Subject: Two-axis pneumatic motion seat for a simulator room

We fit out visitor attractions, and one customer, a small motor museum, wants a driving simulator that moves its rider. We need a pneumatic motion simulator seat that pitches and rolls with the game. We need one this year, as a first prototype.

It carries one rider of up to 100 kg. Each axis should reach 25° either side of level, at 35°/s or more. The room is indoors and heated. Visitors use the seat a few hours a week, in rides of a few minutes, and staff wipe it down afterwards.

The seat and everything that moves with it must stay within 1.7 m by 1.3 m of floor, not counting leads and the rider's limbs. Two people carry it in, so it may weigh 65 kg at most without the compressor. The concrete floor is up to 8 mm out of level under a machine of this size, and we may not drill it.

The site gives you filtered air at 9 bar. On the seat we allow no more than 24 V. The customer's computer has a 25-pin parallel port with TTL levels and must be able to read both positions.

The seat needs armrests. Nothing that moves past them may come closer than 25 mm, the ISO 13854 gap for fingers. Visitors must be able to get on without standing on anything that moves. The rider and the attendant must each be able to stop the ride. A stop, a power cut or a hose that comes off must not drop the rider.

We understand that you have a general metal and wood workshop with welding, machining and painting, and outside suppliers for castings, mouldings, printed parts, springs, sheet work, electronics and standard components.

---

**What the rider does to each axis**

I take the rider's centre of mass as 90 mm behind the pitch axis and 60 mm under it. I design for ±28°, so that ±25° is usable. At full nose-down the rider's moment is 981 N × (90 cos 28° + 60 sin 28°) mm = 106 N m. The roll axis lies 35 mm below the pitch axis, so a level rider hangs 25 mm under it and almost balances.

**Choosing the layout**

| Choice | Taken | Rejected, and why |
|---|---|---|
| Support | Seat hung in a fork, with both axes near the rider's middle | Joint under the seat: the rider sits about 300 mm above it, so roll needs 981 × 0.30 × sin 25° = 124 N m instead of about 10, and the seat topples without air |
| Stand | Cranked, its post 162 mm behind the rider's weight | Straight post below the upright: 981 N × 0.69 m = 677 N m at its foot instead of 159 |
| Roll bearing | Small car's hub and knuckle | Two housed bearings 100 mm apart: about 6.5 kN each, plus a turned spindle and aligned seats |
| Cylinder bore | 40 mm | 32 mm with a 12 mm rod pulls 622 N at 9 bar; holding takes about 650 N |
| Valves | 5/3, closed centre | Exhaust centre: without check valves, the rider sinks at every stop |

**Two cylinders and their levers**

Both cylinders are 40 × 200 mm with a 16 mm rod. At 9 bar they push 1,131 N and pull 950 N.

- **Pitch.** The rod pulls on the left hanger, 205 mm below the pivot. At full nose-down the effective lever is 196 mm, so the rider takes 106 / 0.196 = 540 N. The seat's own weight brings this to about 650 N, and acceleration adds an estimated 180 N. That leaves 120 N for friction and back pressure. One bar of back pressure alone takes 1,257 mm² × 0.1 MPa = 126 N, so both must be worked out before release; if together they take more than 120 N, this cylinder needs a larger bore.
- **Roll.** The pin is 190 mm off the axis, and the lever falls to 155 mm with the left side down. Holding needs an estimated 315 N at worst.
- **Travel.** ±28° uses 190 mm of the pitch stroke and 177 mm of the roll stroke. The cylinder ends are the stops.
- **Speed.** At 150 mm/s the longest lever, 205 mm, still gives 42°/s.

The stand gives under a rider, so all three hinge pins sit in spherical bearings.

**Carrying the fork from one hub**

The rider hangs 560 mm in front of the hub face. With the moving parts, the moment there is about 0.65 kN m. A sealed double-row bearing, 35 × 68 × 37 mm, carries it. Two wheel bolts pass through the crossbar in steel sleeves, and two hold a 10 mm plate welded behind it.

At the upright the moment is about 0.85 kN m. The knuckle's collar grips the upright, and its lower eye, 212 mm below, takes 850 / 0.212 = 4.0 kN. Bolt friction should not hold that, so a hollow bush let 5 mm into a welded boss takes it in shear: 4,000 N / 120 mm² = 33 MPa. The sloping tube, 40 × 40 × 4 mm, sees 850 N m / 5.8 cm³ = 147 MPa.

The floor frame is an H of 2.5 mm tube, with two outriggers and two struts at the post. The rider's weight falls between its front and rear feet. The six feet can be screwed out by 11 mm with full thread in their pads.

**Fork, cradle and fingers**

Each arm is a 30 × 40 × 4 mm tube. Half of the rider and seat gives 547 N × 0.61 m = 334 N m at the crossbar, or 74 MPa on 4.5 cm³. The fork is 710 mm wide, so its arms' inner faces are 650 mm apart. The armrests are 592 mm over all, which leaves 29 mm a side. The cross bolts are countersunk flush on that side.

The pivot blocks reach in to the hangers. Each pivot is a 12 mm shoulder screw in two bronze bushes. Its shoulder is let 13 mm into the block, so the thread takes no bending.

The seat is a plastic garden armchair: light, easy to wipe and with armrests. Its 4 mm pan lies on a plywood board. A fixed step on the base is 235 mm high. The footrest folds under the seat.

At 28° nose-down a rider can slide off the smooth seat, with 981 N × sin 28° = 461 N. So a lap belt is bolted to an 8 mm lug on each hanger. It rises at about 70° to the seat, and each side pulls 461 / (2 cos 70°) = 674 N. The bolt sits 130 mm behind the hanger, which bends the lug with 88 N m, or 73 MPa on 1.2 cm³. The attendant checks the buckle before each ride.

**Air, stops and position**

A dump valve feeds two valves on one manifold. A stop vents the manifold and centres the valves, and the trapped air holds the seat. Throttles in the cylinder ports limit the speed if a tube comes off. Bleed buttons let the seat down afterwards.

When the seat tips back, supply and weight both load the rod side. Against a nearly closed outlet that could reach (1,131 + 650) N / 1,056 mm² = 1.69 MPa, or 16.9 bar. So this line is fed through a fixed 0.7 mm orifice.

Two latching stop buttons lie in series, one on the right arm and one on the floor. A watchdog also drops the relay if the computer's pulses cease.

On each cylinder a thread turns a disc and a potentiometer. A 200 mm stroke at 50.5 mm radius is 227°, inside the potentiometer's 270°. This keeps the sensor short and away from the rod.

**How the pieces are made**

For one seat, I start from stock bar, tube and sheet, with no moulds or dies.

| Pieces | Material | Process and what it asks |
|---|---|---|
| Stand, fork and cradle tubes; extensions | S355 | Sawn, drilled, welded; straight cuts and mitres |
| Hub plate, gussets, lugs, corner and joint plates, anchor eye | S355 | Laser-cut; flat outlines, bearing seats bored |
| Drop bracket | S355 | Milled from two sides |
| Eye boss, pivot blocks | S355 | Sawn bar; seat and thread in one set-up |
| Foot pads, anchor post, arm and hub sleeves | S355 | Sawn bar and tube; pads tapped, arm sleeves drilled and countersunk after welding |
| Pivot sleeves, rod stud | S355 | Turned; reamed or tapped after welding |
| Eye bush, hub washer | C45 | Turned |
| Pivot bushes | Phosphor bronze | Turned in one chucking |
| Footrest | S355 | Bent tube, drilled afterwards |
| Seat board, step tread | Plywood, 12 mm | Laser-cut |
| Sensor brackets, straps, tabs | S235 | Laser-cut; one bend in the bracket |
| Clamp spacers, chair sleeves | S235 | Sawn tube |
| Clamp pads | NBR | Laser-cut |
| Sensor discs, manifold | Aluminium 6061-T6 | Turned, milled |
| Valve mounting plate | Aluminium 5052-H32 | Laser-cut |
| Driver board | FR4 | Etched |

Cylinders, valves, fittings, hub parts, chair, belt, box and fasteners are bought.

**Hoses and leads**

Four 6 mm tubes leave the box in loose loops, because both cylinders swing. The sensor leads are tied to the clevises. The rider's stop lead is clipped along the right arm and crosses to the stand near the roll axis.

**Assembly and service**

1. Weld the frames. Tack the eye boss last, while it is bushed and bolted to the knuckle on the upright.
2. Slide the knuckle down the upright, drop in the bush, tighten the eye bolt, then the collar.
3. Bolt the fork to the hub, add the extensions, and hang the seat on its two shoulder screws.
4. Pin in the cylinders with their sensors, then connect tubes and leads.
5. Cycle at low pressure, set the throttles, and prove the stops and the belt with ballast.

For carrying, the seat comes off at its two shoulder screws and the pitch rod's bolt, and the fork at four wheel bolts and the roll rod's pin, once their tubes and leads are off.

**Check against the brief**

| Target | Verdict |
|---|---|
| 100 kg rider | To be tested with ballast; the cylinders need an estimated 830 of 950 N, before friction and back pressure |
| ±25° | Met: ±28° on both axes |
| 35°/s | To be tested; 42°/s at 150 mm/s |
| 1.7 × 1.3 m | Met: about 1.45 × 0.96 m, footrest down, at full tilt |
| 65 kg | To be weighed with the changes below in; without them estimated at 51 kg, about 59 kg summed by piece |
| Floor 8 mm out, no drilling | Met: 11 mm |
| 9 bar, 24 V, parallel port | Met for the supply and signals: 10 bar valves, a 24 V adapter, and both positions sent to the port at TTL levels; pressure peaks below |
| 25 mm at armrests | 29 mm unloaded; about 26 mm under a rider, to be measured; not shown at full roll, see sway |
| Getting on | Fixed step provided, but too low for short riders: missed until the second step and the locking pins are in, then to be tried with short riders |
| Two stops, no drop | Stops provided, and trapped air holds the seat; to be tested. With a hose off, the seat still sinks, at up to its working speed: missed until each cylinder port has a check valve, piloted straight from the opposite valve outlet and with the bleed button on its cylinder side, and the valves an exhaust centre that lets it close; then to be tested |
| A few hours a week | Missed until the weakest welds are strengthened, then to be tested; see welds |
| Wiping down | Met: plastic seat |

Weak spots in this prototype, and what must change:

- **Welds.** At full swing with 100 kg, the weakest last an estimated 160,000 rolls. Inspect them every 50 hours of riding. At 2 × 177 mm a roll and 150 mm/s they last only about 105 hours, so these joints must be reinforced to a fatigue calculation, within the 6 kg left for all these changes.
- **Pressure peaks.** When a valve shuts on a moving rider, trapped air may reach 13 to 15 bar for a moment, above the 10 and 12 bar ratings. The control ramps its stops with ever shorter valve pulses; check with a gauge. A stop button allows no ramp, and the orifice only slows the rise, so each cylinder chamber needs a relief valve that opens fully below the cylinder's 12 bar and closes again above the supply's 9 bar. The port fittings are rated for 12 bar too.
- **Sway.** The seat gives an estimated 26 mm per kilonewton sideways, so about 12 mm under the rider's 461 N at 28° of roll. How much of that narrows the armrest gap must be calculated before release; if less than 25 mm is left, the fork must be widened.
- **Height.** The seat is about 550 mm above the step, a climb for short riders. It needs a second, higher step. Footrest and feet swing through the room for it, so it must lift off, and a switch must bar the ride while it is on.
- **No mechanical lock.** Only trapped air holds a stopped seat. For getting on and off, each axis needs a pin that locks it level. Drawn with the cylinders empty, it would drop the rider, so the control must put them under air first.

The model below still lacks the stronger welds, the check valves with their exhaust-centre valves, the relief valves, the second step with its switch, and the locking pins. Each protects the rider, so it can't be released for building until all of them are in.

design.py (build123d, millimetres) builds the pieces and their assembly, and ends with product, the parts list, where each made piece names the folder of its shop programs. Its other words: bodies: what moves as one, the first standing still; joins: how the copies of a body hold; joints: a tree, each at 0 in the pose drawn; stops: copies that meet at the end of a range; loops: pins that close a linkage; couples: gears, screws, belts and cables; springs: their two ends; cables: drawn only; order: each copy with the way it comes from, and how far; show: about six seconds of the product at work; beside: lies by the product; in_place: wound, tied or threaded where it sits; carries: the load of its use; yearly: how many are made in a year; spec: the ratings, loads, sizes and flows of such a product; turn: leaves its place by turning; drives: what moves each axis; tools: tool points with their payload. Part 1 of 4:

FILE: design.py
"""Two-axis pneumatic motion seat: a garden chair pitches in a fork that rolls on a car's wheel hub."""
import math

from build123d import *


def sin(degrees):
    return math.sin(math.radians(degrees))


def cos(degrees):
    return math.cos(math.radians(degrees))


def tan(degrees):
    return math.tan(math.radians(degrees))


# ---- Axes. The rider faces -x, and x = 0 is the pitch axis.
HUB_HEIGHT = 1050  # roll axis over the floor
ROLL, PITCH, SWING = 22, 2, 28  # left side down, nose up; each axis goes SWING to either side of level
WHEEL_CIRCLE, WHEEL_SPIGOT = 98, 58  # Fiat wheel flange: 4 x M12 x 1.25 on 98, spigot 58
FORK_RISE = WHEEL_CIRCLE / 2 * sin(45)  # the two upper wheel bolts pass through the crossbar
ROLL_PIN, ROLL_ANCHOR = (-190, -45), (-200, -583)  # y, z on the fork; y, z from the hub
PITCH_Y, PITCH_LEVER, PITCH_ANCHOR = -349, 205, (570, -86)  # anchor: x, z on the fork

# ---- Stand. Tubes are width, height, wall, corner radius.
STAND_TUBE = (40, 40, 4, 6)
STAND = STAND_TUBE[0]
BASE_TUBE, STRUT_TUBE, STRUT_RISE, STRUT_MITRE = (STAND, STAND, 2.5, 5), (20, 20, 2, 3), 240, 45  # two struts brace the post sideways
STRUT_L = STRUT_RISE / sin(STRUT_MITRE)
FOOT_D, FOOT_SOLE, FOOT_HEX, FOOT_STUD, FOOT_NUT, FOOT_H = 40, 7, 4, 25, 4, 17  # levelling feet
PAD, PAD_T = 30, 8
BASE_FRONT, BASE_REAR, BASE_WIDTH, FOOT_Y = -435, 585, 740, 335
BASE_TOP = FOOT_H + PAD_T + STAND
BASE_Z, SPINE_L = BASE_TOP - STAND / 2, BASE_REAR - BASE_FRONT - STAND
POST_X, POST_TOP, SLOPE = 252, HUB_HEIGHT - 545, 38
POST_MITRE = (90 - SLOPE) / 2
SLOPE_L, JOINT_PLATE, JOINT_PLATE_R = 684, (66, 60, 8), 22  # a 7 mm ledge for 6 mm fillet welds
UPRIGHT_D, UPRIGHT_WALL, UPRIGHT_L, UPRIGHT_LEAN = 45, 8, 232, 5
HEAD_MITRE = (90 + UPRIGHT_LEAN - SLOPE) / 2
GUSSET, GUSSET_T, GUSSET_TOE = 90, 6, 10
EYE_X, EYE_Z, EYE_BOSS_D = 728, -122, 28  # seat of the knuckle's lower eye, x from the pitch axis, z from the hub
EYE_BOSS_L = HUB_HEIGHT + EYE_Z - POST_TOP - (EYE_X - POST_X) * tan(SLOPE) - STAND / 2 / cos(SLOPE)
ANCHOR_BAR = (25, 20)
LIGHT_TUBE, PLY = (20, 30, 2, 3), 12  # step and seat rails, plywood
TREAD, TREAD_R, STEP_TOP, STEP_Y, BEARER_L, STEP_BOLT_X = (220, 360), 25, 235, 130, 200, 70  # fixed step for getting on
BEARER_Z = STEP_TOP - PLY - LIGHT_TUBE[1] / 2
STEP_POST_L = BEARER_Z - LIGHT_TUBE[1] / 2 - BASE_TOP
VENT_D, PLUG_HEAD = 4, 3
PLUG_GRIP = 0.06

# ---- Fork
FORK_TUBE = (30, 40, 4, 6)
FORK_W, FORK_H = FORK_TUBE[:2]
FORK_WIDTH = 710  # opened, so that the armrests pass arms and cylinder with more than the 25 mm that ISO 13854 asks for fingers
FORK_BACK, ARM_TIP = 640, 78
ARM_Y, CROSSBAR_X = (FORK_WIDTH - FORK_W) / 2, FORK_BACK - FORK_W / 2
CORNER_PLATE = (43, 40, 6)  # in each mitre
CORNER_GAP = CORNER_PLATE[2] / 2 / cos(45)
CROSSBAR_END, ARM_END = ARM_Y - CORNER_GAP, CROSSBAR_X - CORNER_GAP
CROSS_BOLTS, TOP_SCREW_X = (97, 238), 236
SUNK_HEAD, SUNK_KEY, ARM_SINK_D = 17.9, 5, 18  # ISO 10642 M8: the cross bolts' heads lie flush, out of the fingers' room beside the armrests
ARM_SLEEVE_D, HUB_SLEEVE, SLEEVE_PLAY = 20, (22, 4), 0.25  # diameters and wall; they bear the bolts' preload
WELD_CHAMFER = 1.5  # round the sleeves, whose welds are dressed flush
SPARE_HOLE = (9, 43 - FORK_WIDTH / 2, 8)  # diameter, y, z
HUB_PLATE_D, HUB_PLATE_T = 130, 10
HUB_FACE = FORK_BACK + HUB_PLATE_T
ANGLE, ANGLE_T, EXTENSION = 35, 6, (-22, 250)
PIVOT_BLOCK, PIVOT_FACE, PIVOT_TAP = (25, 30), 297, (32, 37)  # depths of thread and drill
PIVOT_BLOCK_L = FORK_WIDTH / 2 - PIVOT_FACE
SHOULDER_D, SHOULDER_L, SHOULDER_THREAD, SHOULDER_PLAY = 12, 45, 16, 0.03  # ISO 7379, 12 x 45, M10
SHOULDER_SEAT = 13  # the shoulder is let into the block, so that the thread takes no bending
SHOULDER_OUT = SHOULDER_L - SHOULDER_SEAT

# ---- Cylinder mounts. The frames give under a rider, so each pin sits in a spherical bearing.
PIN_D, SWIVEL_PRESS = 12, 0.03
HINGE_SWIVEL, LUG_SWIVEL = (26, 12, 22.2, 16), (22, 7, 18, 10)  # ISO 12240-1, series K and E: diameter and width of ring and ball
HINGE_R, HINGE_T, HINGE_L = 17, 12, -PITCH_ANCHOR[1] - FORK_H / 2
LUG_R, LUG_T, LUG_L = 16, 8, -ROLL_PIN[1] - FORK_H / 2
DROP_T, DROP_STEP, DROP_STEP_R = 20, 30, 4  # the drop bracket's thick foot, and where it starts
DROP_FLARE, LUG_FLARE, FLARE_TOE, NECK_R = (31, 14), (44, 13), 4, 8  # width and height of the flared feet
ANCHOR_L = HUB_HEIGHT + ROLL_ANCHOR[1] - HINGE_L - BASE_TOP

# ---- Hub unit, along x from the hub's face
FLANGE_D, FLANGE_T, HUB_BORE, HUB_RECESS = 136, 12, 16.5, (38, 15)
BEARING, BEARING_AT, BEARING_BALLS = (35, 68, 37), 28, 51.5
CIRCLIP, CIRCLIP_GROOVE_W = (61, 71, 2.5), 2.65  # DIN 472, 68 x 2.5
HUB_SHOULDER = 45
KNUCKLE_D, KNUCKLE_SPAN = 82, (21, 86)
HUB_WASHER = (17, HUB_SHOULDER, 10)
COLLAR_D, COLLAR_SPAN, PINCH_AT, PINCH_HALF = 62, (186, 228), (31, 207), 22  # along the upright
EYE_D, EYE_T, EYE_WEB = 36, 22, 60
EYE_HOLE, EYE_WASHER = 18, (13, 30, 6)  # washer DIN 7349
EYE_SEAT, EYE_BUSH_PLAY, EYE_BUSH_END_PLAY = 5, 0.05, 0.5  # a fitted bush fills the eye and is let into an H7 seat of the boss
EYE_BUSH_L = EYE_T + EYE_SEAT - EYE_BUSH_END_PLAY

# ---- Cradle
CRADLE_TUBE = (40, 20, 4, 5)
CRADLE_W, CRADLE_T = CRADLE_TUBE[:2]
HANGER_Y, HANGER_TOP, BAR_Z = 281, 20, -360
PIVOT_SLEEVE_D, BUSH_D, BUSH_L, BUSH_FLANGE = 22, 16, 9, (22, 3)
BUSH_PRESS, BUSH_BORE = 0.04, SHOULDER_D + 0.1  # a bush closes by 0.03 as it is pressed in
STUD_D, STUD_NOSE, BALL_W = 22, (16, 6), HINGE_SWIVEL[3]
STUD_L = -PITCH_Y - BALL_W / 2 - HANGER_Y + CRADLE_T / 2
STUD_CORE, STUD_TAP = 10.2, 28  # M12
RAIL_TUBE, RAIL_Y, RAIL_SPAN, CHAIR_BOLTS = LIGHT_TUBE, 140, (-165, 260), (-60, 215)
RAIL_BOTTOM = BAR_Z + CRADLE_T / 2
RAIL_TOP = RAIL_BOTTOM + RAIL_TUBE[1]
SEAT_BOARD_SPAN, SEAT_BOARD_W, SEAT_BOARD_R = (RAIL_SPAN[0], 255), 400, 40  # carries the whole pan
CHAIR_SLEEVE, CHAIR_HOLE, CHAIR_SPOT_FACE = (10, 1.5), 10.5, 20  # the bolts tighten on steel sleeves
PAN_BOTTOM = RAIL_TOP + PLY
HANGER_FACE = HANGER_Y - CRADLE_T / 2  # inboard
BELT_AT, BELT_LUG, BELT_LUG_FRONT = (150, -318), (30, 8), -14  # the lap belt's bolts, x and z, below the pitch thread's sweep; width and thickness of their lugs
BELT, BELT_TOP, BELT_R, BELT_END, BUCKLE, TONGUE = (48, 2), -150, 80, 20, (58, 70, 16), (50, 50, 4)  # unbuckled, each half ends 20 from the middle
BELT_WAY = 25, 600  # inboard off the lug, then up between seat and armrest
REST_D, REST_WALL, REST_BEND, REST_L, REST_END = 25, 2.5, 50, 330, 18  # footrest, bolted either folded under the seat or down
REST_PIVOT, REST_LOCK, REST_RIDING, REST_LUG_T, REST_LUG_R = (-135, -386), 50, 125, 5, 11
REST_SPLAY_AT, REST_SPLAY = 150, 30  # the legs splay, so that two shoes stand on the straight
REST_Y = RAIL_Y - RAIL_TUBE[0] / 2 - REST_LUG_T - REST_D / 2
REST_CORNER_Y = REST_Y + (REST_L - REST_SPLAY_AT) * tan(REST_SPLAY)

# ---- Chair, from the pitch axis
CHAIR_WALL, SEAT_EDGE, SEAT_SKIRT = 4, -296, -333
SEAT_PAN = PAN_BOTTOM + CHAIR_WALL
SEAT_FRONT, SEAT_HALF, SEAT_REAR_CORNER, SEAT_REAR = -180, 256, (238, 224), 300
STUB = [(105, SEAT_SKIRT), (146, -356), (166, -402), (242, -368), (320, -376)]  # what the saw left of a rear leg
STUB_Y = 180
BACK_T, BACK_HALF = 5, 240
BACK_ROWS = [(-312, 295, 68), (-200, 299, 66), (-100, 310, 62), (0, 331, 54), (70, 349, 49), (140, 366, 49)]  # z, x in the middle, hollow
STILE = [(219, -308), (212, -200), (208, -90), (211, -20), (224, 19)]
SLOTS = [(30, 33, 121, 116), (90, 97, 113, 103), (149, 160, 88, 70)]  # y at foot and head, z of the head's inner and outer corner
SLOT_FOOT, SLOT_W = -274, (23, 28)
RIB_W, RIB_H, STILE_RIB_INSET = 3, 5, 2  # behind the back, round each slot and down each stile
# The rim from the crown to the front of an armrest: outer edge, inner edge, depth of the outer and the inner lip.
RIM_ROWS = [
    ((372, 0, 186), (358, 0, 132), 19, 14),
    ((369, 70, 180), (355, 58, 127), 19, 14),
    ((359, 138, 162), (345, 112, 112), 19, 14),
    ((343, 194, 135), (329, 160, 88), 19, 14),
    ((321, 238, 98), (307, 198, 54), 19, 14),
    ((296, 268, 54), (283, 222, 18), 19, 16),
    ((268, 283, 12), (259, 233, -14), 19, 19),
    ((232, 288, -24), (228, 238, -34), 19, 21),
    ((185, 290, -44), (184, 241, -45), 20, 23),
    ((125, 293, -53), (125, 244, -53), 21, 24),
    ((60, 296, -58), (60, 246, -58), 23, 25),
    ((-5, 296, -62), (-5, 246, -62), 27, 27),
    ((-72, 296, -65), (-72, 246, -65), 33, 33),
]
RIM_R, KNEE_R, LEG_LEAN, LEG_L = 9, 36, 3, 295

# ---- Bought air cylinder, along z from its rear pin; y is the pin's direction
BORE, STROKE, BAR = 40, 200, 9
ROD_D, ROD_PLAY, ROD_L, ROD_THREAD = 16, 0.05, 271, 24  # rod thread M12 x 1.25, as ISO 15552
ROD_FLATS, ROD_FLATS_L, ROD_FLATS_R, ROD_RELIEF = 13, 5, 5, (10.2, 2.5)
ROD_SPIGOT, ROD_SPIGOT_L, ROD_TAP = 12, 23.5, (21, 26)
ROD_TAIL = -ROD_L - ROD_SPIGOT_L
BARREL_D, BARREL_L, COVER_COLLAR = 45, 306, (50, 6)
COVER, COVER_R, COVER_T, TIE_PITCH, TIE_D = 56, 7, 27, 42, 6
SPIGOT_D, SPIGOT_L, GASKET_GROOVE = 39.85, 14, (36.8, 5, 2.6)  # root, from the seat, width
CHAMBER_D, CHAMBER_L, CUSHION_GROOVE = 21, 34, (24.2, 3, 3.2)
NOSE_D, NOSE_L, NOSE_BORE, WIPER_BORE, ROD_GROOVE = 30, 16, 16.5, 18, (20.2, 2.5, 3.2)
ROD_BUSH_D, ROD_BUSH_L, ROD_BUSH_BORE = 20, 14, ROD_D + 0.05
PILOT_D, PILOT_L = 24, 8  # centres the clevis
PORT_D, PORT_DRILL, PORT_TAP, PORT_AT = 13.157, 11.8, 10, 13  # G1/4, ISO 228
NEEDLE_AT, NEEDLE_MOUTH, NEEDLE_TAP, NEEDLE_DRILL, NEEDLE_DEPTH, NEEDLE_SEAT = 8, (7, 7), 5.5, 5, 14.5, 2.5  # M8 x 1
BYPASS_D, BYPASS_R = 3, 15.5
NEEDLE_HEAD, NEEDLE_STEM, NEEDLE_GROOVE, NEEDLE_NECK, NEEDLE_TIP = 4, (4.8, 11), (3.4, 8.5, 1.5), (3, 14), (1, 16)
NEEDLE_SLOT = (1.5, 1.5)
CLEVIS_AT, CLEVIS_T, CLEVIS_GAP, EAR_R, PILOT_SEAT = 19, 10, BALL_W + 0.5, 12, 3.5
PIN_PLAY, PIN_HEAD, PIN_END_PLAY, PIN_TAIL = 0.05, (16, 3), 0.3, 3
CLIP_GROOVE, CLIP_T = (9, 1.2), 1.1  # DIN 6799 - 9
TIE_NUT = 5.2
REAR_SEAT = CLEVIS_AT + CLEVIS_T + TIE_NUT + COVER_T
FRONT_SEAT = REAR_SEAT + BARREL_L
TIE_FROM, TIE_L, TIE_THREAD = 12, 390, 26
PISTON_D, PISTON_L, PISTON_GROOVE, WEAR_SEAT = 39.5, 64, (35, 44, 4), (35, 15)
PISTON_GASKET, WEAR_D = (14.4, 2), 39.85
SPEAR_D, SPEAR_L, SPEAR_FLANGE, SPEAR_PILOT, SPEAR_POCKET, SPEAR_HOLE = 20, 28, (38, 4), 3, (14, 24), 8.5
BUMPER, PISTON_SCREW_L = (20.5, 28, 3), 70
ROD_END_L, FORK_END_L, JAM_NUT, TAB_T = 50, 48, 6, 2  # ISO 8139 rod end, ISO 8140 fork end
FORK_END, FORK_END_SLOT = 24, 12
PISTON_HOME = REAR_SEAT + SPIGOT_L + BUMPER[2] + SPEAR_FLANGE[1]
ELBOW, SMALL_ELBOW, TUBE_D = (PORT_D, 8, 17), (9.728, 6, 13), 6  # G1/4 and G1/8: thread, its length, across flats
ELBOW_RISE, ELBOW_REACH, ELBOW_TOP = 12, 18, 19.5  # the throttles' needles stand on top

# ---- Stroke sensor, on the cylinder
SENSOR_AT, POT_X, SENSOR_T, BRACKET_W, BRACKET_BACK, BRACKET_END, STRAP_W, CLAMP_Y = 105, 48, 2.5, 34, -38, 35, 16, 29
TIE_FACE = (TIE_PITCH + TIE_D) / 2
CLAMP_PAD, PAD_SQUEEZE, CLAMP_SPACER = (49, 3), 0.6, (8, 1.5)  # the screws tighten on spacers, and a rubber pad grips the tie rods
STRAP_AT = TIE_FACE + CLAMP_PAD[1] - PAD_SQUEEZE
CLAMP_SPACER_L = TIE_FACE + STRAP_AT
POT_LUG, SPRING_R, SPRING_WIRE, SPRING_HOLE = 9, 12.5, 1, 2.5
POT_HOLES = [(0, 10.2), (POT_LUG, 3), (-SPRING_R, SPRING_HOLE)]  # place and diameter: bush, locating lug, spring
DISC_D, DISC_T, DISC_GROOVE, DISC_HUB, DISC_Y, DISC_SCREW_AT = 105, 6, (100, 2), (20, 12), -63, 13
DISC_ARBOR = (19, 14)  # guides the return spring, a tenth under its wound-up bore
THREAD_R, THREAD_Y = DISC_GROOVE[0] / 2 + 0.5, DISC_Y - DISC_T / 2
THREAD_SIDES = (1, -1)  # the pitch thread leaves the underside of its disc, clear of the armrest; the roll thread the inboard side
DISC_HOLES = [(0, SPRING_R), (0, DISC_GROOVE[0] / 2)]  # the spring's leg, the thread's knot
TAB_EYE, TAB_R = (16, THREAD_Y), (11, 5)
SPRING_L = BRACKET_BACK - SENSOR_T - DISC_Y
LEAD_D, CABLE_TIE = 5, (4.8, 1.2)
LEAD_AT = (16, -(COVER + LEAD_D) / 2 - 0.1, CLEVIS_AT + CLEVIS_T / 2)  # where the lead is tied to the clevis

# ---- Control box: x runs up the sloping member, y toward the rider's left, z from its back to its lid
BOX_L, BOX_W, BOX_H, LID_H, BOX_WALL, BOX_R = 360, 230, 85, 45, 3, (10, 6)
BOX_AT, BOX_LEAN, BOX_OFFSET, TIE_WIRE = 415, 20, 40, 1.6
SEAM_RIM, SEAM_RIM_H = 1.5, 5
COLUMN_PITCH, COLUMN_D, LID_WELL = (332, 202), 18, 6
PLATE, PLATE_Z, PLATE_PITCH = (310, 170, 3), 15, (280, 140)
DECK = PLATE_Z + PLATE[2]
MANIFOLD, MANIFOLD_AT, MANIFOLD_SCREWS = (64, 60, 25), (-55, -20), [(-27, -24), (27, 24)]
GALLERY_D, GALLERY_Y, GALLERY_Z, GALLERY_L, GALLERY_TAP, FEED_D = 8.8, 15, 11, 52, 8, 5  # G1/8
VALVE, VALVE_X, VALVE_PORT_Y, VALVE_SCREWS = (18, 64, 27), (-12, 12), 8, [(-5.5, -23), (5.5, 23)]
COIL_L, COIL_LEAD_R = 45, 12
ORIFICE_D, ORIFICE_L = 0.7, 1  # in the line that tips the seat back
DUMP, DUMP_NIPPLE, DUMP_COIL, DUMP_INLET_X = (30, 36, 36), 6, (22, 24), 1  # soft-start and dump valve on the manifold's inlet
DUMP_MIDDLE = DUMP_NIPPLE + DUMP[2] / 2
EXHAUST_TUBE_D, EXHAUST_Z, EXHAUST_HEX = 8, (29, 58), 12  # the exhausts are piped through the right wall
EXHAUST_X = MANIFOLD_AT[0] + MANIFOLD[0] / 2 + ELBOW_RISE
BOARD, BOARD_AT, BOARD_PITCH, STANDOFF, STANDOFF_D = (120, 120, 1.6), (70, -15), (110, 110), 10, 4.2
BOARD_Z, REGULATOR_TAB = PLATE_Z + STANDOFF, (52, 1)
# Plugs on the board: x, y of the middle pin
PLUGS = {"supply": (42, 53), "pitch pot": (-38, 53), "roll pot": (-21, 53), "computer": (10, -53), "stop": (-53, -38), "rider stop": (-36, -54),
         "pitch in": (-53, 36), "roll in": (-53, 22), "pitch out": (-53, 8), "roll out": (-53, -6), "dump": (-53, -20)}
BULKHEADS, BULKHEAD_Z, INLET = (-91, -67, -43, -19), 68, (20, 30)
GLANDS = {"pitch pot": (12, 60), "roll pot": (42, 60), "supply": (73, 62), "stop": (28, 34)}
BIG_GLAND = (106, 62)
RIDER_GLAND, BREATHER = (60, 60), (-130, 50)  # in the right wall
STOP_AT, ADAPTER_AT, PC_PLUG_AT = (820, -420, 0), (900, -180, 0), (1020, -60, 0)  # on the floor
STATION, STATION_BUTTONS = (106, 68, 52), (-20, 30)  # x of the stop and the reset button

# ---- The rider's stop, on the outside of the right extension
RIDER_STOP, RIDER_STOP_FLOOR, RIDER_STOP_DROP, RIDER_STOP_SCREW_X = (84, 40, 30), 5.5, 10, 34
RIDER_STOP_X = sum(CROSS_BOLTS) / 2
STOP_LEAD_D, LEAD_CLIP, LEAD_CLIP_Z, ARM_CLIPS, CROSSBAR_CLIPS = 4, (14, 12, 1), -8, (320, 580), (FORK_WIDTH / 2 - 50, 130)
LEAD_LIFT = LEAD_CLIP[2] + STOP_LEAD_D / 2

# ---- Standard parts
HEX = {4: (7, 2.8, 3.2, 5), 6: (10, 4, 5.2, 7), 8: (13, 5.3, 6.8, 9.2), 10: (16, 6.4, 8.4, 11.4), 12: (18, 7.5, 10.8, 14.4), 16: (24, 10, 14.8, 19.6)}  # flats, head, nut, locknut
CAP = {3: (5.5, 2.5), 4: (7, 3), 8: (13, 6)}  # head, key
WASHER = {8: (8.4, 16, 1.6), 12: (13, 24, 2.5)}
WIDE_WASHER = (6.4, 18, 1.6)
CLEAR = {3: 3.4, 4: 4.5, 6: 6.6, 8: 9, 12: 13}  # clearance holes, ISO 273
LEAD_IN, DRILL_POINT = 0.5, tan(31)
LOW = (Align.CENTER, Align.CENTER, Align.MIN)
HIGH = (Align.CENTER, Align.CENTER, Align.MAX)


# ================================================================ Sketches and blanks
def half_section(*points):
    """A turned piece's section through (diameter, z) points, ready to revolve about z."""
    with BuildSketch(Plane.XZ) as section:
        Polygon(*[(d / 2, z) for d, z in points], align=None)
    return section.sketch


def drill_point(d, z, way):
    """The two last points of a drilled hole whose full diameter ends at z."""
    return (d, z), (0, z + way * d / 2 * DRILL_POINT)


def drilled(d, depth):
    """What a twist drill takes out, from z = 0 down."""
    with BuildPart() as hole:
        revolve(half_section((0, 0), (d, 0), *drill_point(d, -depth, -1)), Axis.Z)
    return hole.part


def tube_section(size, x):
    w, h, wall, r = size
    with BuildSketch(Plane.YZ.offset(x)) as section:
        RectangleRounded(w, h, r)
        RectangleRounded(w - 2 * wall, h - 2 * wall, r - wall, mode=Mode.SUBTRACT)
    return section.sketch


def saw_cut(x, mitre=0, bevel=0):
    return Plane((x, 0, 0), z_dir=(1, -tan(mitre), -tan(bevel)))


def sawn_tube(size, start, end, first=(0, 0), last=(0, 0)):
    """Rectangular tube along x; each end has its mitre and bevel."""
    with BuildPart() as tube:
        extrude(tube_section(size, start - size[0] - size[1]), end - start + 2 * (size[0] + size[1]), dir=(1, 0, 0))
        split(bisect_by=saw_cut(start, *first), keep=Keep.TOP)
        split(bisect_by=saw_cut(end, *last), keep=Keep.BOTTOM)
    return tube.part


def ring(bore, outside, height):
    with BuildPart() as part:
        revolve(half_section((bore, 0), (outside, 0), (outside, height), (bore, height)), Axis.Z)
    return part.part


def sleeve(d, wall, length):
    return ring(d - 2 * wall, d, length)


def rims(part, d, keep=lambda centre: True):
    """The round edges of one diameter, for a lead-in."""
    return [edge for edge in part.edges().filter_by(GeomType.CIRCLE) if abs(2 * edge.radius - d) < 1e-6 and keep(edge.arc_center)]


def hexagon(flats, z0, z1):
    """A hexagon with both faces chamfered."""
    corners, edge = flats / cos(30), flats * 0.06
    with BuildPart() as part:
        with BuildSketch(Plane.XY.offset(z0)):
            RegularPolygon(corners / 2, 6)
        extrude(amount=z1 - z0)
        revolve(half_section((0, z0), (flats - 0.1, z0), (corners + 0.1, z0 + edge), (corners + 0.1, z1 - edge), (flats - 0.1, z1), (0, z1)), Axis.Z, mode=Mode.INTERSECT)
    return part.part


def shank(d, length):
    tip = min(0.6, d * 0.12)
    return half_section((0, 0), (d, 0), (d, tip - length), (d - 2 * tip, -length), (0, -length))


def along_x(x, y, z):
    return Location((x, y, z), (0, 90, 0))


def along_y(x, y, z):
    return Location((x, y, z), (-90, 0, 0))


def against_x(x, y, z):
    return Location((x, y, z), (0, -90, 0))


def against_y(x, y, z):
    return Location((x, y, z), (90, 0, 0))


def upside_down(x, y, z):
    return Location((x, y, z), (180, 0, 0))


def corners_of(pitch):
    return [(a * pitch[0] / 2, b * pitch[1] / 2) for a in (-1, 1) for b in (-1, 1)]


TIE_HOLES = corners_of((TIE_PITCH, TIE_PITCH))
WHEEL_HOLES = corners_of((2 * FORK_RISE, 2 * FORK_RISE))


# ================================================================ Stand
def make_base_spine():
    with BuildPart() as spine:
        add(sawn_tube(BASE_TUBE, 0, SPINE_L))
        with Locations((SPINE_L / 2, 0, 0)):
            Cylinder(VENT_D / 2, STAND, align=HIGH, mode=Mode.SUBTRACT)
    return spine.part


def floor_tube(start, feet):
    with BuildPart() as bar:
        add(sawn_tube(BASE_TUBE, start, BASE_WIDTH / 2))
        with Locations(*[(x, 0, 0) for x in feet]):
            Cylinder(CLEAR[8] / 2, STAND, align=HIGH, mode=Mode.SUBTRACT)  # room for the feet's studs
    return bar.part


def make_base_bar():
    return floor_tube(-BASE_WIDTH / 2, (-FOOT_Y, FOOT_Y))


def make_outrigger():
    return floor_tube(STAND / 2, (FOOT_Y,))


def vented_tube(size, length, bevel=0):
    """Closed at both ends once it is welded in."""
    with BuildPart() as tube:
        add(sawn_tube(size, 0, length, (0, bevel), (0, -bevel)))
        with Locations((length / 2, 0, 0)):
            Cylinder(VENT_D / 2, size[1], align=LOW, mode=Mode.SUBTRACT)
    return tube.part


def make_strut():
    return vented_tube(STRUT_TUBE, STRUT_L, STRUT_MITRE)


def make_step_post():
    return vented_tube(LIGHT_TUBE, STEP_POST_L)


def drilled_rail(span, bolts):
    with BuildPart() as rail:
        add(sawn_tube(LIGHT_TUBE, *span))
        with Locations(*[(x, 0, 0) for x in bolts]):
            Hole(CLEAR[6] / 2)
    return rail.part


def make_step_bearer():
    return drilled_rail((-BEARER_L / 2, BEARER_L / 2), (-STEP_BOLT_X, STEP_BOLT_X))


STEP_HOLES = corners_of((2 * STEP_BOLT_X, 2 * STEP_Y))


def make_step_tread():
    with BuildPart() as tread:
        with BuildSketch():
            RectangleRounded(*TREAD, TREAD_R)
            with Locations(*STEP_HOLES):
                Circle(CLEAR[6] / 2, mode=Mode.SUBTRACT)
        extrude(amount=PLY)
    return tread.part


def make_foot_pad():
    with BuildPart() as pad:
        Box(PAD, PAD, PAD_T)
        Hole(8 / 2)  # M8
    return pad.part


def make_post():
    return sawn_tube(STAND_TUBE, 0, POST_TOP - BASE_TOP, last=(0, POST_MITRE))


def make_sloping_member():
    return sawn_tube(STAND_TUBE, 0, SLOPE_L, (0, -POST_MITRE), (0, -HEAD_MITRE))


def mitre_plate(length, width, thickness, radius):
    with BuildPart() as plate:
        with BuildSketch():
            RectangleRounded(length, width, radius)
            Circle(8 / 2, mode=Mode.SUBTRACT)  # vent
        extrude(amount=thickness)
    return plate.part


def make_joint_plate():
    """Closes the mitre, so that the square and the round tube are each welded all round."""
    return mitre_plate(*JOINT_PLATE, JOINT_PLATE_R)


def make_upright():
    with BuildPart() as upright:
        with BuildSketch(Plane.YZ.offset(-UPRIGHT_D)):
            Circle(UPRIGHT_D / 2)
            Circle(UPRIGHT_D / 2 - UPRIGHT_WALL, mode=Mode.SUBTRACT)
        extrude(amount=UPRIGHT_D + UPRIGHT_L)
        split(bisect_by=saw_cut(0, bevel=HEAD_MITRE), keep=Keep.TOP)
    return upright.part


def make_gusset():
    with BuildPart() as gusset:
        with BuildSketch():
            Polygon((GUSSET_TOE, 0), (GUSSET, 0), (GUSSET, GUSSET_TOE), (GUSSET_TOE, GUSSET), (0, GUSSET), (0, GUSSET_TOE), align=None)
        extrude(amount=GUSSET_T)
    return gusset.part


def make_eye_boss():
    """Welded on last: it is bushed and bolted to the knuckle's eye, with the knuckle on the upright, while it is tacked."""
    with BuildPart() as boss:
        with BuildSketch(Plane.YZ):
            Circle(EYE_BOSS_D / 2)
            Circle(12 / 2, mode=Mode.SUBTRACT)  # M12
        extrude(amount=2 * EYE_BOSS_L)
        split(bisect_by=saw_cut(EYE_BOSS_L, bevel=-SLOPE), keep=Keep.BOTTOM)
        with Locations(along_x(0, 0, 0)):
            Cylinder(EYE_HOLE / 2, EYE_SEAT, align=LOW, mode=Mode.SUBTRACT)
        chamfer(rims(boss, EYE_HOLE, lambda centre: centre.X < 1), LEAD_IN)
    return boss.part


def make_eye_bush():
    """A hollow dowel: it takes the eye's thrust into the boss, and the bolt only clamps."""
    with BuildPart() as bush:
        add(ring(CLEAR[12], EYE_HOLE - EYE_BUSH_PLAY, EYE_BUSH_L))
        chamfer(bush.edges().filter_by(GeomType.CIRCLE), LEAD_IN)
    return bush.part


def make_anchor_post():
    with BuildPart() as post:
        with BuildSketch(Plane.YZ):
            Rectangle(*ANCHOR_BAR)
        extrude(amount=ANCHOR_L)
    return post.part


def make_foot():
    with BuildPart() as foot:
        Cylinder(FOOT_D / 2, FOOT_SOLE, align=LOW)
        fillet(foot.edges().sort_by(Axis.Z)[-1], 3)
        add(hexagon(HEX[8][0], FOOT_SOLE, FOOT_SOLE + FOOT_HEX))
        Cylinder(8 / 2, FOOT_SOLE + FOOT_HEX + FOOT_STUD, align=LOW)
    return foot.part


def tube_plug(size, depth):
    """Plug for a rectangular tube; z = 0 lies on the tube's end."""
    w, h, wall, r = size
    with BuildPart() as plug:
        with BuildSketch():
            RectangleRounded(w, h, r)
        extrude(amount=PLUG_HEAD)
        fillet(plug.faces().sort_by(Axis.Z)[-1].edges(), 1.5)
        with BuildSketch():
            RectangleRounded(w - 2 * wall + PLUG_GRIP, h - 2 * wall + PLUG_GRIP, r - wall + PLUG_GRIP / 2)
            Rectangle(w - 2 * wall - 4, h - 2 * wall - 4, mode=Mode.SUBTRACT)
        extrude(amount=-depth)
    return plug.part


def round_plug(d, bore, depth):
    with BuildPart() as plug:
        revolve(half_section((0, PLUG_HEAD + 1), (0.6 * d, PLUG_HEAD + 0.5), (d, 1.5), (d, 0), (bore + PLUG_GRIP, 0), (bore + PLUG_GRIP, -depth), (bore - 4, -depth), (bore - 4, 0),
                             (0, 0)), Axis.Z)
    return plug.part


# ================================================================ Hub unit
KNEE = Pos(POST_X, 0, POST_TOP) * Rot(0, -SLOPE, 0)  # x runs up the sloping member
MITRE = KNEE * Pos(SLOPE_L, 0, 0) * Rot(0, -HEAD_MITRE, 0)
UPRIGHT = MITRE * Pos(JOINT_PLATE[2], 0, 0) * Rot(0, -HEAD_MITRE, 0)  # x runs up the upright, z forward
HUB = Pos(HUB_FACE, 0, HUB_HEIGHT)


def make_knuckle():
    """A small car's steering knuckle: bearing barrel, strut collar, top lug, steering arm and ball-joint eye."""
    strut = HUB.inverse() * UPRIGHT
    eye = (EYE_X - HUB_FACE, 0, EYE_Z)
    arm = [((52, -16, 12), 42, 36), ((53, -44, 52), 46, 32), ((78, -70, 84), 48, 26), ((116, -97, 101), 38, 22), ((150, -116, 118), 24, 20), ((172, -125, 122), 14, 20)]
    seat, bore, (front, rear) = BEARING_AT + BEARING[2], BEARING[1], KNUCKLE_SPAN
    groove, groove_at = CIRCLIP[1], BEARING_AT - CIRCLIP_GROOVE_W
    with BuildPart() as knuckle:
        revolve(half_section((0, front), (KNUCKLE_D - 4, front), (KNUCKLE_D, front + 4), (KNUCKLE_D, rear - 8), (KNUCKLE_D - 8, rear), (0, rear)).rotate(Axis.Y, 90), Axis.X)
        with BuildSketch(Plane.XZ) as neck:
            Polygon((30, 20), (82, 20), (84, 46), (108, 64), (104, 112), (120, 120), (130, 148), (104, 158), (39, 72), align=None)
            fillet(neck.vertices().filter_by(lambda v: v.Y > 140), 12)
            with Locations((112, 140)):
                Circle(10 / 2, mode=Mode.SUBTRACT)
        extrude(amount=19, both=True)
        with BuildSketch(Plane.XZ) as lower:
            Polygon((30, -20), (34, -92), (56, EYE_Z), (eye[0], EYE_Z), (eye[0], EYE_Z + EYE_T), (EYE_WEB, EYE_Z + EYE_T), (EYE_WEB, -52), (80, -30), (80, -20), align=None)
            fillet(lower.vertices().filter_by(lambda v: v.X < 60 and v.Y < -50), 20)
        extrude(amount=EYE_D / 2 - 1, both=True)
        with Locations(eye):
            Cylinder(EYE_D / 2, EYE_T, align=LOW)
        for k, (at, deep, wide) in enumerate(arm):
            ahead = Vector(arm[min(k + 1, len(arm) - 1)][0]) - Vector(arm[max(k - 1, 0)][0])
            with BuildSketch(Plane(at, x_dir=Vector(0.4, 0.9, 0.2).cross(ahead), z_dir=ahead)):
                RectangleRounded(deep, wide, 0.4 * min(deep, wide))
        loft()
        with Locations((174, -126, 122)):
            Cylinder(30 / 2, 19)
            Cylinder(12 / 2, 30, mode=Mode.SUBTRACT)
        with Locations(strut * along_x(COLLAR_SPAN[0], 0, 0)):
            Cylinder(COLLAR_D / 2, COLLAR_SPAN[1] - COLLAR_SPAN[0], align=LOW)
        with Locations(strut * along_y(PINCH_AT[1], 0, -PINCH_AT[0])):
            Cylinder(26 / 2, 2 * PINCH_HALF)
            Cylinder(10.5 / 2, COLLAR_D, mode=Mode.SUBTRACT)
        for side in (along_y(PINCH_AT[1], PINCH_HALF, -PINCH_AT[0]), against_y(PINCH_AT[1], -PINCH_HALF, -PINCH_AT[0])):
            with Locations(strut * side):
                Cylinder(24 / 2, 20, align=LOW, mode=Mode.SUBTRACT)  # spot faces
        with Locations(strut * along_x(COLLAR_SPAN[0] - 20, 0, 0)):
            Cylinder(UPRIGHT_D / 2, UPRIGHT_L - COLLAR_SPAN[0] + 26, align=LOW, mode=Mode.SUBTRACT)
        with Locations(strut * Pos(PINCH_AT[1], 0, -PINCH_AT[0])):
            Box(50, 3, 40, mode=Mode.SUBTRACT)  # slit
        revolve(half_section((0, front - 1), (bore, front - 1), (bore, groove_at), (groove, groove_at), (groove, BEARING_AT), (bore, BEARING_AT), (bore, seat), (bore - 7, seat),
                             (bore - 7, seat + 4), (bore - 2, seat + 4), (bore - 2, rear + 4), (0, rear + 4)).rotate(Axis.Y, 90), Axis.X, mode=Mode.SUBTRACT)
        with Locations(eye):
            Cylinder(EYE_HOLE / 2, EYE_T, align=LOW, mode=Mode.SUBTRACT)
    return knuckle.part


def make_wheel_hub():
    end = BEARING_AT + BEARING[2] - 2
    with BuildPart() as hub:
        revolve(half_section((HUB_RECESS[0], -5), (WHEEL_SPIGOT - 2, -5), (WHEEL_SPIGOT, -4), (WHEEL_SPIGOT, 0), (FLANGE_D - 2, 0), (FLANGE_D, 1), (FLANGE_D, FLANGE_T - 1),
                             (FLANGE_D - 2, FLANGE_T), (70, FLANGE_T), (56, 20), (HUB_SHOULDER, 23), (HUB_SHOULDER, BEARING_AT), (BEARING[0], BEARING_AT), (BEARING[0], end - 1),
                             (BEARING[0] - 2, end), (HUB_BORE, end), (HUB_BORE, HUB_RECESS[1]), HUB_RECESS), Axis.Z)
        with Locations(*WHEEL_HOLES):
            Hole(12 / 2)
    return hub.part


def make_bearing_inner_ring():
    return ring(BEARING[0], BEARING_BALLS - 0.1, BEARING[2])


def make_bearing_outer_ring():
    return ring(BEARING_BALLS, BEARING[1], BEARING[2])


def make_circlip():
    with BuildPart() as clip:
        add(ring(*CIRCLIP))
        with Locations((BEARING[1] / 2, 0, 0)):
            Box(12, 12, 6, mode=Mode.SUBTRACT)
    return clip.part


def make_hub_washer():
    with BuildPart() as washer:
        add(ring(*HUB_WASHER))
        chamfer(washer.edges().filter_by(GeomType.CIRCLE), LEAD_IN)
    return washer.part


# ================================================================ Fork
def make_crossbar():
    """x runs to the rider's right, y forward."""
    with BuildPart() as bar:
        add(sawn_tube(FORK_TUBE, -CROSSBAR_END, CROSSBAR_END, (45, 0), (-45, 0)))
        with Locations(along_y(-FORK_RISE, 0, 0), along_y(FORK_RISE, 0, 0)):
            Cylinder((HUB_SLEEVE[0] + SLEEVE_PLAY) / 2, FORK_W, mode=Mode.SUBTRACT)
        chamfer(rims(bar, HUB_SLEEVE[0] + SLEEVE_PLAY, lambda centre: abs(centre.Y) > FORK_W / 2 - 1), WELD_CHAMFER)
        with Locations(against_y(SPARE_HOLE[1], 0, SPARE_HOLE[2])):
            Cylinder(SPARE_HOLE[0] / 2, FORK_W, align=LOW, mode=Mode.SUBTRACT)
    return bar.part


def make_arm():
    """Turned over, the left arm is the right one."""
    with BuildPart() as arm:
        add(sawn_tube(FORK_TUBE, ARM_TIP, ARM_END, last=(-45, 0)))
        with Locations(*[along_y(x, 0, 0) for x in CROSS_BOLTS]):
            Cylinder((ARM_SLEEVE_D + SLEEVE_PLAY) / 2, FORK_W, mode=Mode.SUBTRACT)
        chamfer(rims(arm, ARM_SLEEVE_D + SLEEVE_PLAY, lambda centre: abs(centre.Y) > FORK_W / 2 - 1), WELD_CHAMFER)
        with Locations((TOP_SCREW_X, 0, 0)):
            Hole(4 / 2)  # M4
    return arm.part


def make_corner_plate():
    """Keeps the mitre square under the rider's moment."""
    return mitre_plate(*CORNER_PLATE, 7)


def make_arm_sleeve():
    with BuildPart() as part:
        Cylinder(ARM_SLEEVE_D / 2, FORK_W, align=LOW)
        with Locations((0, 0, FORK_W)):
            CounterSinkHole(CLEAR[8] / 2, ARM_SINK_D / 2, counter_sink_angle=90)
    return part.part


def make_hub_sleeve():
    return sleeve(*HUB_SLEEVE, FORK_W)


def make_hub_plate():
    with BuildPart() as plate:
        with BuildSketch():
            Circle(HUB_PLATE_D / 2)
            Circle((WHEEL_SPIGOT + 0.5) / 2, mode=Mode.SUBTRACT)
            with Locations(*WHEEL_HOLES):
                Circle(CLEAR[12] / 2, mode=Mode.SUBTRACT)
        extrude(amount=HUB_PLATE_T)
    return plate.part


def eye_outline(radius, width, length, swivel, flare=None):
    """Eye with a seat for a spherical bearing; y runs to its welded end."""
    with BuildSketch() as outline:
        Circle(radius)
        with Locations((0, length / 2)):
            Rectangle(width, length)
        if flare:
            foot, start = flare[0] / 2, length - flare[1]
            Polygon((width / 2, start), (foot, length - FLARE_TOE), (foot, length), (-foot, length), (-foot, length - FLARE_TOE), (-width / 2, start), align=None)
            fillet(outline.vertices().filter_by(lambda v: 1 < v.Y < start + 1), NECK_R)
        Circle((swivel[0] - SWIVEL_PRESS) / 2, mode=Mode.SUBTRACT)
    return outline.sketch


def swivel_eye(radius, width, length, thickness, swivel, flare=None):
    with BuildPart() as eye:
        extrude(eye_outline(radius, width, length, swivel, flare), thickness, dir=(0, 0, 1))
        chamfer(rims(eye, swivel[0] - SWIVEL_PRESS, lambda centre: centre.Z > 1), LEAD_IN)
    return eye.part


def make_roll_lug():
    return swivel_eye(LUG_R, 2 * LUG_R, LUG_L, LUG_T, LUG_SWIVEL, LUG_FLARE)


def make_hinge_eye():
    """Stands on the anchor post."""
    return swivel_eye(HINGE_R, ANCHOR_BAR[0], HINGE_L, HINGE_T, HINGE_SWIVEL)


def make_drop_bracket():
    """Its flat side lies flush with the arm's outside for a flare weld, and its thick foot sits on the arm's flat."""
    with BuildPart() as bracket:
        add(swivel_eye(HINGE_R, ANCHOR_BAR[0], HINGE_L, DROP_T, HINGE_SWIVEL, DROP_FLARE))
        with BuildSketch(Plane.YZ) as step:
            with Locations((DROP_STEP, DROP_T - HINGE_T)):
                Rectangle(HINGE_L, DROP_T, align=(Align.MAX, Align.MAX))
            fillet(step.vertices().sort_by_distance((DROP_STEP, DROP_T - HINGE_T, 0))[0], DROP_STEP_R)
        extrude(amount=DROP_FLARE[0], both=True, mode=Mode.SUBTRACT)
    return bracket.part


def swivel_ring(swivel):
    with BuildPart() as outer:
        Cylinder(swivel[0] / 2, swivel[1])
        Sphere(swivel[2] / 2 + 0.05, mode=Mode.SUBTRACT)
    return outer.part


def swivel_ball(swivel):
    with BuildPart() as ball:
        Sphere(swivel[2] / 2)
        Box(swivel[0], swivel[0], swivel[3], mode=Mode.INTERSECT)
        Hole((PIN_D + PIN_PLAY) / 2)
    return ball.part


def extension(side):
    """Angle with its heel on the x axis; side is 1 if the level leg points to +y."""
    with BuildPart() as angle:
        with BuildSketch(Plane.YZ.offset(EXTENSION[0])):
            Polygon(*[(side * y, -z) for y, z in ((0, 0), (ANGLE, 0), (ANGLE, ANGLE_T), (ANGLE_T, ANGLE_T), (ANGLE_T, ANGLE), (0, ANGLE))][::-side], align=None)
        extrude(amount=EXTENSION[1] - EXTENSION[0], dir=(1, 0, 0))
        with Locations(*[along_y(x, 0, -ANGLE_T - FORK_H / 2) for x in CROSS_BOLTS]):
            Cylinder(CLEAR[8] / 2, ANGLE, mode=Mode.SUBTRACT)
        with Locations((TOP_SCREW_X, side * (ANGLE_T + FORK_W / 2), 0)):
            Hole(CLEAR[4] / 2)
    return angle.part


def make_left_extension():
    return extension(1)


RIDER_STOP_HOLES = [(RIDER_STOP_X + side * RIDER_STOP_SCREW_X, 0, -ANGLE_T - FORK_H / 2) for side in (-1, 1)]


def make_right_extension():
    with BuildPart() as angle:
        add(extension(-1))
        with Locations(*[against_y(*place) for place in RIDER_STOP_HOLES]):
            Cylinder(4 / 2, ANGLE_T, align=LOW, mode=Mode.SUBTRACT)  # M4
    return angle.part


def make_pivot_block():
    with BuildPart() as block:
        with BuildSketch():
            with Locations((0, FORK_H / 2 - PIVOT_BLOCK[1] / 2)):
                Rectangle(*PIVOT_BLOCK)
        extrude(amount=-PIVOT_BLOCK_L)
        CounterBoreHole(10 / 2, SHOULDER_D / 2, SHOULDER_SEAT, PIVOT_TAP[0])  # M10, and an H7 seat for the shoulder
        add(drilled(8.5, PIVOT_TAP[1]), mode=Mode.SUBTRACT)
        chamfer(rims(block, SHOULDER_D, lambda centre: centre.Z > -1), LEAD_IN)
    return block.part


def make_pivot_screw():
    with BuildPart() as screw:
        revolve(half_section((0, 9), (17, 9), (18, 8.5), (18, 0), (SHOULDER_D - SHOULDER_PLAY, 0), (SHOULDER_D - SHOULDER_PLAY, -SHOULDER_L), (10, -SHOULDER_L),
                             (10, 1 - SHOULDER_L - SHOULDER_THREAD), (8, -SHOULDER_L - SHOULDER_THREAD), (0, -SHOULDER_L - SHOULDER_THREAD)), Axis.Z)
        with BuildSketch(Plane.XY.offset(9)):
            RegularPolygon(6 / 2, 6, major_radius=False)
        extrude(amount=-5, mode=Mode.SUBTRACT)
    return screw.part


# ================================================================ Cradle
def hanger(holes):
    """x runs down from the pivot, z inboard."""
    with BuildPart() as part:
        add(sawn_tube(CRADLE_TUBE, -HANGER_TOP, -BAR_Z, last=(0, -45)))
        for x, d in holes:
            with Locations((x, 0, 0)):
                Hole((d + SLEEVE_PLAY) / 2)
        chamfer(rims(part, PIVOT_SLEEVE_D + SLEEVE_PLAY, lambda centre: centre.X < 1 and abs(centre.Z) > CRADLE_T / 2 - 1), WELD_CHAMFER)
    return part.part


def make_left_hanger():
    return hanger([(0, PIVOT_SLEEVE_D), (PITCH_LEVER, STUD_D)])


def make_right_hanger():
    return hanger([(0, PIVOT_SLEEVE_D)])


def make_under_seat_bar():
    return sawn_tube(CRADLE_TUBE, -HANGER_Y, HANGER_Y, (0, 45), (0, -45))


def make_pivot_sleeve():
    with BuildPart() as part:
        add(ring(BUSH_D, PIVOT_SLEEVE_D, CRADLE_T))
        chamfer(rims(part, BUSH_D), LEAD_IN)
    return part.part

def make_pivot_bush():
    press = BUSH_D + BUSH_PRESS
    with BuildPart() as bush:
        revolve(half_section((BUSH_BORE, -BUSH_L), (press - 2 * LEAD_IN, -BUSH_L), (press, LEAD_IN - BUSH_L), (press, 0), (BUSH_FLANGE[0], 0), BUSH_FLANGE,
                             (BUSH_BORE + 2 * LEAD_IN, BUSH_FLANGE[1]), (BUSH_BORE, BUSH_FLANGE[1] - LEAD_IN)), Axis.Z)
    return bush.part


def make_rod_stud():
    with BuildPart() as stud:
        revolve(half_section((12, 0), (STUD_NOSE[0], 0), (STUD_D, -STUD_NOSE[1]), (STUD_D, LEAD_IN - STUD_L), (STUD_D - 2 * LEAD_IN, -STUD_L),
                             (STUD_CORE, -STUD_L), (STUD_CORE, -STUD_TAP), (12, -STUD_TAP)), Axis.Z)  # M12
    return stud.part


def make_seat_rail():
    return drilled_rail(RAIL_SPAN, CHAIR_BOLTS)


CHAIR_HOLES = [(x, side * RAIL_Y) for side in (-1, 1) for x in CHAIR_BOLTS]


def make_seat_board():
    front, rear = SEAT_BOARD_SPAN
    with BuildPart() as board:
        with BuildSketch():
            with Locations(((front + rear) / 2, 0)):
                RectangleRounded(rear - front, SEAT_BOARD_W, SEAT_BOARD_R)
            with Locations(*CHAIR_HOLES):
                Circle(CHAIR_HOLE / 2, mode=Mode.SUBTRACT)
        extrude(amount=PLY)
    return board.part


def make_chair_sleeve():
    return sleeve(*CHAIR_SLEEVE, PLY + CHAIR_WALL)


def make_belt_lug():
    """Lies on the hanger's inboard face and holds the lap belt behind it; z = 0 and x = 0 are at the bolt."""
    width, thickness = BELT_LUG
    length = BELT_AT[0] - BELT_LUG_FRONT
    with BuildPart() as lug:
        with BuildSketch():
            Circle(width / 2)
            with Locations((-length / 2, 0)):
                Rectangle(length, width)
            Circle(CLEAR[8] / 2, mode=Mode.SUBTRACT)
        extrude(amount=thickness)
    return lug.part


def belt_half(side, fitting):
    """Half of the lap belt, drawn as over a rider's lap but unbuckled; z = 0 is at its bolt."""
    (width, thickness), outside, height = BELT, 2 * (HANGER_FACE - BELT_LUG[1]), BELT_TOP - BELT_AT[1]
    middle = side * (BELT_END + fitting[1] / 2)
    with BuildPart() as belt:
        extrude(tube_section((outside, 2 * height, thickness, BELT_R), -width / 2), width, dir=(1, 0, 0))
        split(bisect_by=Plane.XY.offset(-BELT_LUG[0] / 2), keep=Keep.TOP)
        split(bisect_by=Plane((0, middle, 0), z_dir=(0, side, 0)), keep=Keep.TOP)
        with Locations((0, middle, height - thickness / 2)):
            Box(*fitting)
        with Locations(along_y(0, 0, 0)):
            Cylinder(CLEAR[8] / 2, 2 * outside, mode=Mode.SUBTRACT)
    return belt.part


def make_left_belt():
    return belt_half(-1, BUCKLE)


def make_right_belt():
    return belt_half(1, TONGUE)


REST_HOLES = [(0, 0), (REST_LOCK, 0), (REST_LOCK * cos(REST_RIDING), -REST_LOCK * sin(REST_RIDING))]  # pivot, folded, riding


def make_footrest_lug():
    top, (rx, ry), r = RAIL_TOP - 5 - REST_PIVOT[1], REST_HOLES[2], REST_LUG_R
    with BuildPart() as lug:
        with BuildSketch() as outline:
            Polygon((rx - r, ry - r), (rx + r, ry - r), (REST_LOCK + r, -r), (REST_LOCK + r, top), (rx + r, top), (rx - r, 0), align=None)
            fillet(outline.vertices(), 8)
            with Locations(*REST_HOLES):
                Circle(CLEAR[6] / 2, mode=Mode.SUBTRACT)
        extrude(amount=REST_LUG_T)
    return lug.part


def make_footrest():
    with BuildPart() as rest:
        with BuildLine():
            FilletPolyline((-REST_END, -REST_Y), (REST_SPLAY_AT, -REST_Y), (REST_L, -REST_CORNER_Y), (REST_L, REST_CORNER_Y), (REST_SPLAY_AT, REST_Y), (-REST_END, REST_Y), radius=REST_BEND)
        with BuildSketch(Plane((-REST_END, -REST_Y, 0), z_dir=(1, 0, 0))):
            Circle(REST_D / 2)
            Circle(REST_D / 2 - REST_WALL, mode=Mode.SUBTRACT)
        sweep()
        with Locations(along_y(0, 0, 0), along_y(REST_LOCK, 0, 0)):
            Cylinder(CLEAR[6] / 2, 2 * (REST_Y + REST_D), mode=Mode.SUBTRACT)
    return rest.part


def rim_section(outer, inner, lip_out, lip_in, under):
    """The rim's channel: its face runs from outer to inner, and its lips point to under."""
    across = (inner - outer).normalized()
    down = (under - across * under.dot(across)).normalized()
    w, t, r = (inner - outer).length, CHAIR_WALL, RIM_R
    k, q = r * (1 - sin(45)), r - (r - t) * sin(45)
    runs = [[(0, lip_out), (0, r)], [(0, r), (k, k), (r, 0)], [(r, 0), (w - r, 0)], [(w - r, 0), (w - k, k), (w, r)], [(w, r), (w, lip_in)],
            [(w, lip_in), (w - t, lip_in)], [(w - t, lip_in), (w - t, r)], [(w - t, r), (w - q, q), (w - r, t)], [(w - r, t), (r, t)],
            [(r, t), (q, q), (t, r)], [(t, r), (t, lip_out)], [(t, lip_out), (0, lip_out)]]
    points = [[outer + across * a + down * b for a, b in run] for run in runs]
    return Face(Wire([Edge.make_line(*p) if len(p) == 2 else Edge.make_three_point_arc(*p) for p in points]))


def rim_sections():
    rows = [(Vector(o[0], -o[1], o[2]), Vector(i[0], -i[1], i[2]), a, b) for o, i, a, b in RIM_ROWS[:0:-1]]
    rows += [(Vector(o), Vector(i), a, b) for o, i, a, b in RIM_ROWS]
    middle = [(o + i) / 2 for o, i, _, _ in rows]
    under = [(i - o).cross(after - before) for (o, i, _, _), before, after in zip(rows[1:], middle, middle[2:])]
    return [rim_section(*row, way) for row, way in zip(rows, [Vector(0, 0, -1), *under, Vector(0, 0, -1)])]


def back_section(z, x, hollow, start=0, end=BACK_T):
    with BuildSketch(Plane.XY.offset(z)) as section:
        with BuildLine():
            front, rear = [ThreePointArc((x - hollow + at, -BACK_HALF), (x + at, 0), (x - hollow + at, BACK_HALF)) for at in (start, end)]
            Line(front @ 0, rear @ 0)
            Line(front @ 1, rear @ 1)
        make_face()
    return section.sketch


def other_side(points):
    return [(-y, z) for y, z in points[::-1]]


def back_slots(grown=0):
    with BuildSketch(Plane.YZ) as slots:
        for foot, head, inner, outer in SLOTS:
            slot = [(foot - SLOT_W[0] / 2, SLOT_FOOT), (foot + SLOT_W[0] / 2, SLOT_FOOT), (head + SLOT_W[1] / 2, outer), (head - SLOT_W[1] / 2, inner)]
            for points in (slot, other_side(slot)):
                with BuildSketch() as one:
                    Polygon(*points, align=None)
                    fillet(one.vertices(), 5)
                    if grown:
                        offset(amount=grown)
    return slots.sketch


def back_ribs():
    stile = [(y - STILE_RIB_INSET, z) for y, z in STILE[:-1]] + [(y - STILE_RIB_INSET - RIB_W, z) for y, z in STILE[-2::-1]]
    with BuildPart() as pattern:
        extrude(back_slots(RIB_W), 2 * SEAT_REAR, dir=(1, 0, 0))
        with BuildSketch(Plane.YZ):
            Polygon(*stile, align=None)
            Polygon(*other_side(stile), align=None)
        extrude(amount=2 * SEAT_REAR, dir=(1, 0, 0))
    with BuildPart() as ribs:
        loft([back_section(*row, BACK_T / 2, BACK_T + RIB_H) for row in BACK_ROWS])
        add(pattern.part, mode=Mode.INTERSECT)
    return ribs.part


def chair_back():
    arch = [(i[1] + (o[1] - i[1]) * 0.03, i[2] + (o[2] - i[2]) * 0.03 - 1) for o, i, _, _ in RIM_ROWS[4::-1]]
    with BuildPart() as back:
        loft([back_section(*row) for row in BACK_ROWS])
        with BuildSketch(Plane.YZ):
            with BuildLine():
                Spline(*STILE[:-1])
                Line(*STILE[-2:])
                Spline(STILE[-1], *arch, *other_side([STILE[-1], *arch[:-1]]))
                Line(*other_side(STILE[-2:]))
                Spline(*other_side(STILE[:-1]))
                Line(*other_side(STILE[:1]), STILE[0])
            make_face()
        extrude(amount=2 * SEAT_REAR, dir=(1, 0, 0), mode=Mode.INTERSECT)
        add(back_ribs())
        extrude(back_slots(), 2 * SEAT_REAR, dir=(1, 0, 0), mode=Mode.SUBTRACT)
    return back.part


def seat_plan(z, inset):
    front, half, (x, y) = SEAT_FRONT + inset, SEAT_HALF - inset, SEAT_REAR_CORNER
    with BuildSketch(Plane.XY.offset(z)) as plan:
        with BuildLine():
            Polyline((x - inset, y - inset), (front, half), (front, -half), (x - inset, inset - y))
            ThreePointArc((x - inset, inset - y), (SEAT_REAR - inset, 0), (x - inset, y - inset))
        make_face()
        fillet(plan.vertices(), max(16 - inset, 8))
    return plan.sketch


def chair_seat():
    with BuildPart() as seat:
        extrude(seat_plan(SEAT_EDGE, 0), 120, dir=(0, 0, -1))
        fillet(seat.faces().sort_by(Axis.Z)[-1].edges(), 5)
        extrude(seat_plan(PAN_BOTTOM, CHAIR_WALL), 120, dir=(0, 0, -1), mode=Mode.SUBTRACT)
        loft([seat_plan(SEAT_PAN, 70), seat_plan(SEAT_EDGE + 1, 20)], ruled=True, mode=Mode.SUBTRACT)
        with BuildSketch(Plane.XZ):
            with BuildLine():
                ThreePointArc(*STUB[:3])
                Polyline(*STUB[2:], (STUB[-1][0], -450), (SEAT_FRONT - 10, -450), (SEAT_FRONT - 10, SEAT_SKIRT), STUB[0])
            make_face()
        extrude(amount=2 * SEAT_HALF, both=True, mode=Mode.SUBTRACT)
        with Locations((SEAT_REAR, 0, SEAT_SKIRT)):
            Box(200, 2 * STUB_Y, 100, align=HIGH, mode=Mode.SUBTRACT)
    return seat.part


def make_chair():
    """Monobloc garden armchair: legs sawn off, seat drilled, armrests slotted for the hangers."""
    sections = rim_sections()
    x, _, z = RIM_ROWS[-1][0]
    knee = Axis((x, 0, z - KNEE_R), (0, -1, 0))
    with BuildPart() as chair:
        loft(sections)
        for end in (sections[0], sections[-1]):
            revolve(end, knee, 90 - LEG_LEAN)
            extrude(end.rotate(knee, 90 - LEG_LEAN), LEG_L, dir=(-sin(LEG_LEAN), 0, -cos(LEG_LEAN)))
        add(chair_back())
        add(chair_seat())
        with Locations((0, HANGER_Y, z), (0, -HANGER_Y, z)):
            Box(CRADLE_W + 4, CRADLE_T + 1.6, 40, mode=Mode.SUBTRACT)
        with Locations(*[(*hole, SEAT_PAN) for hole in CHAIR_HOLES]):
            Cylinder(CHAIR_HOLE / 2, CHAIR_WALL, align=HIGH, mode=Mode.SUBTRACT)
            Cylinder(CHAIR_SPOT_FACE / 2, SEAT_EDGE - SEAT_PAN, align=LOW, mode=Mode.SUBTRACT)
    return chair.part


# ================================================================ Air cylinder
def make_barrel():
    with BuildPart() as barrel:
        revolve(half_section((BORE + 1, 0), (BARREL_D, 0), (BARREL_D, BARREL_L), (BORE + 1, BARREL_L), (BORE, BARREL_L - 1.5), (BORE, 1.5)), Axis.Z)
    return barrel.part
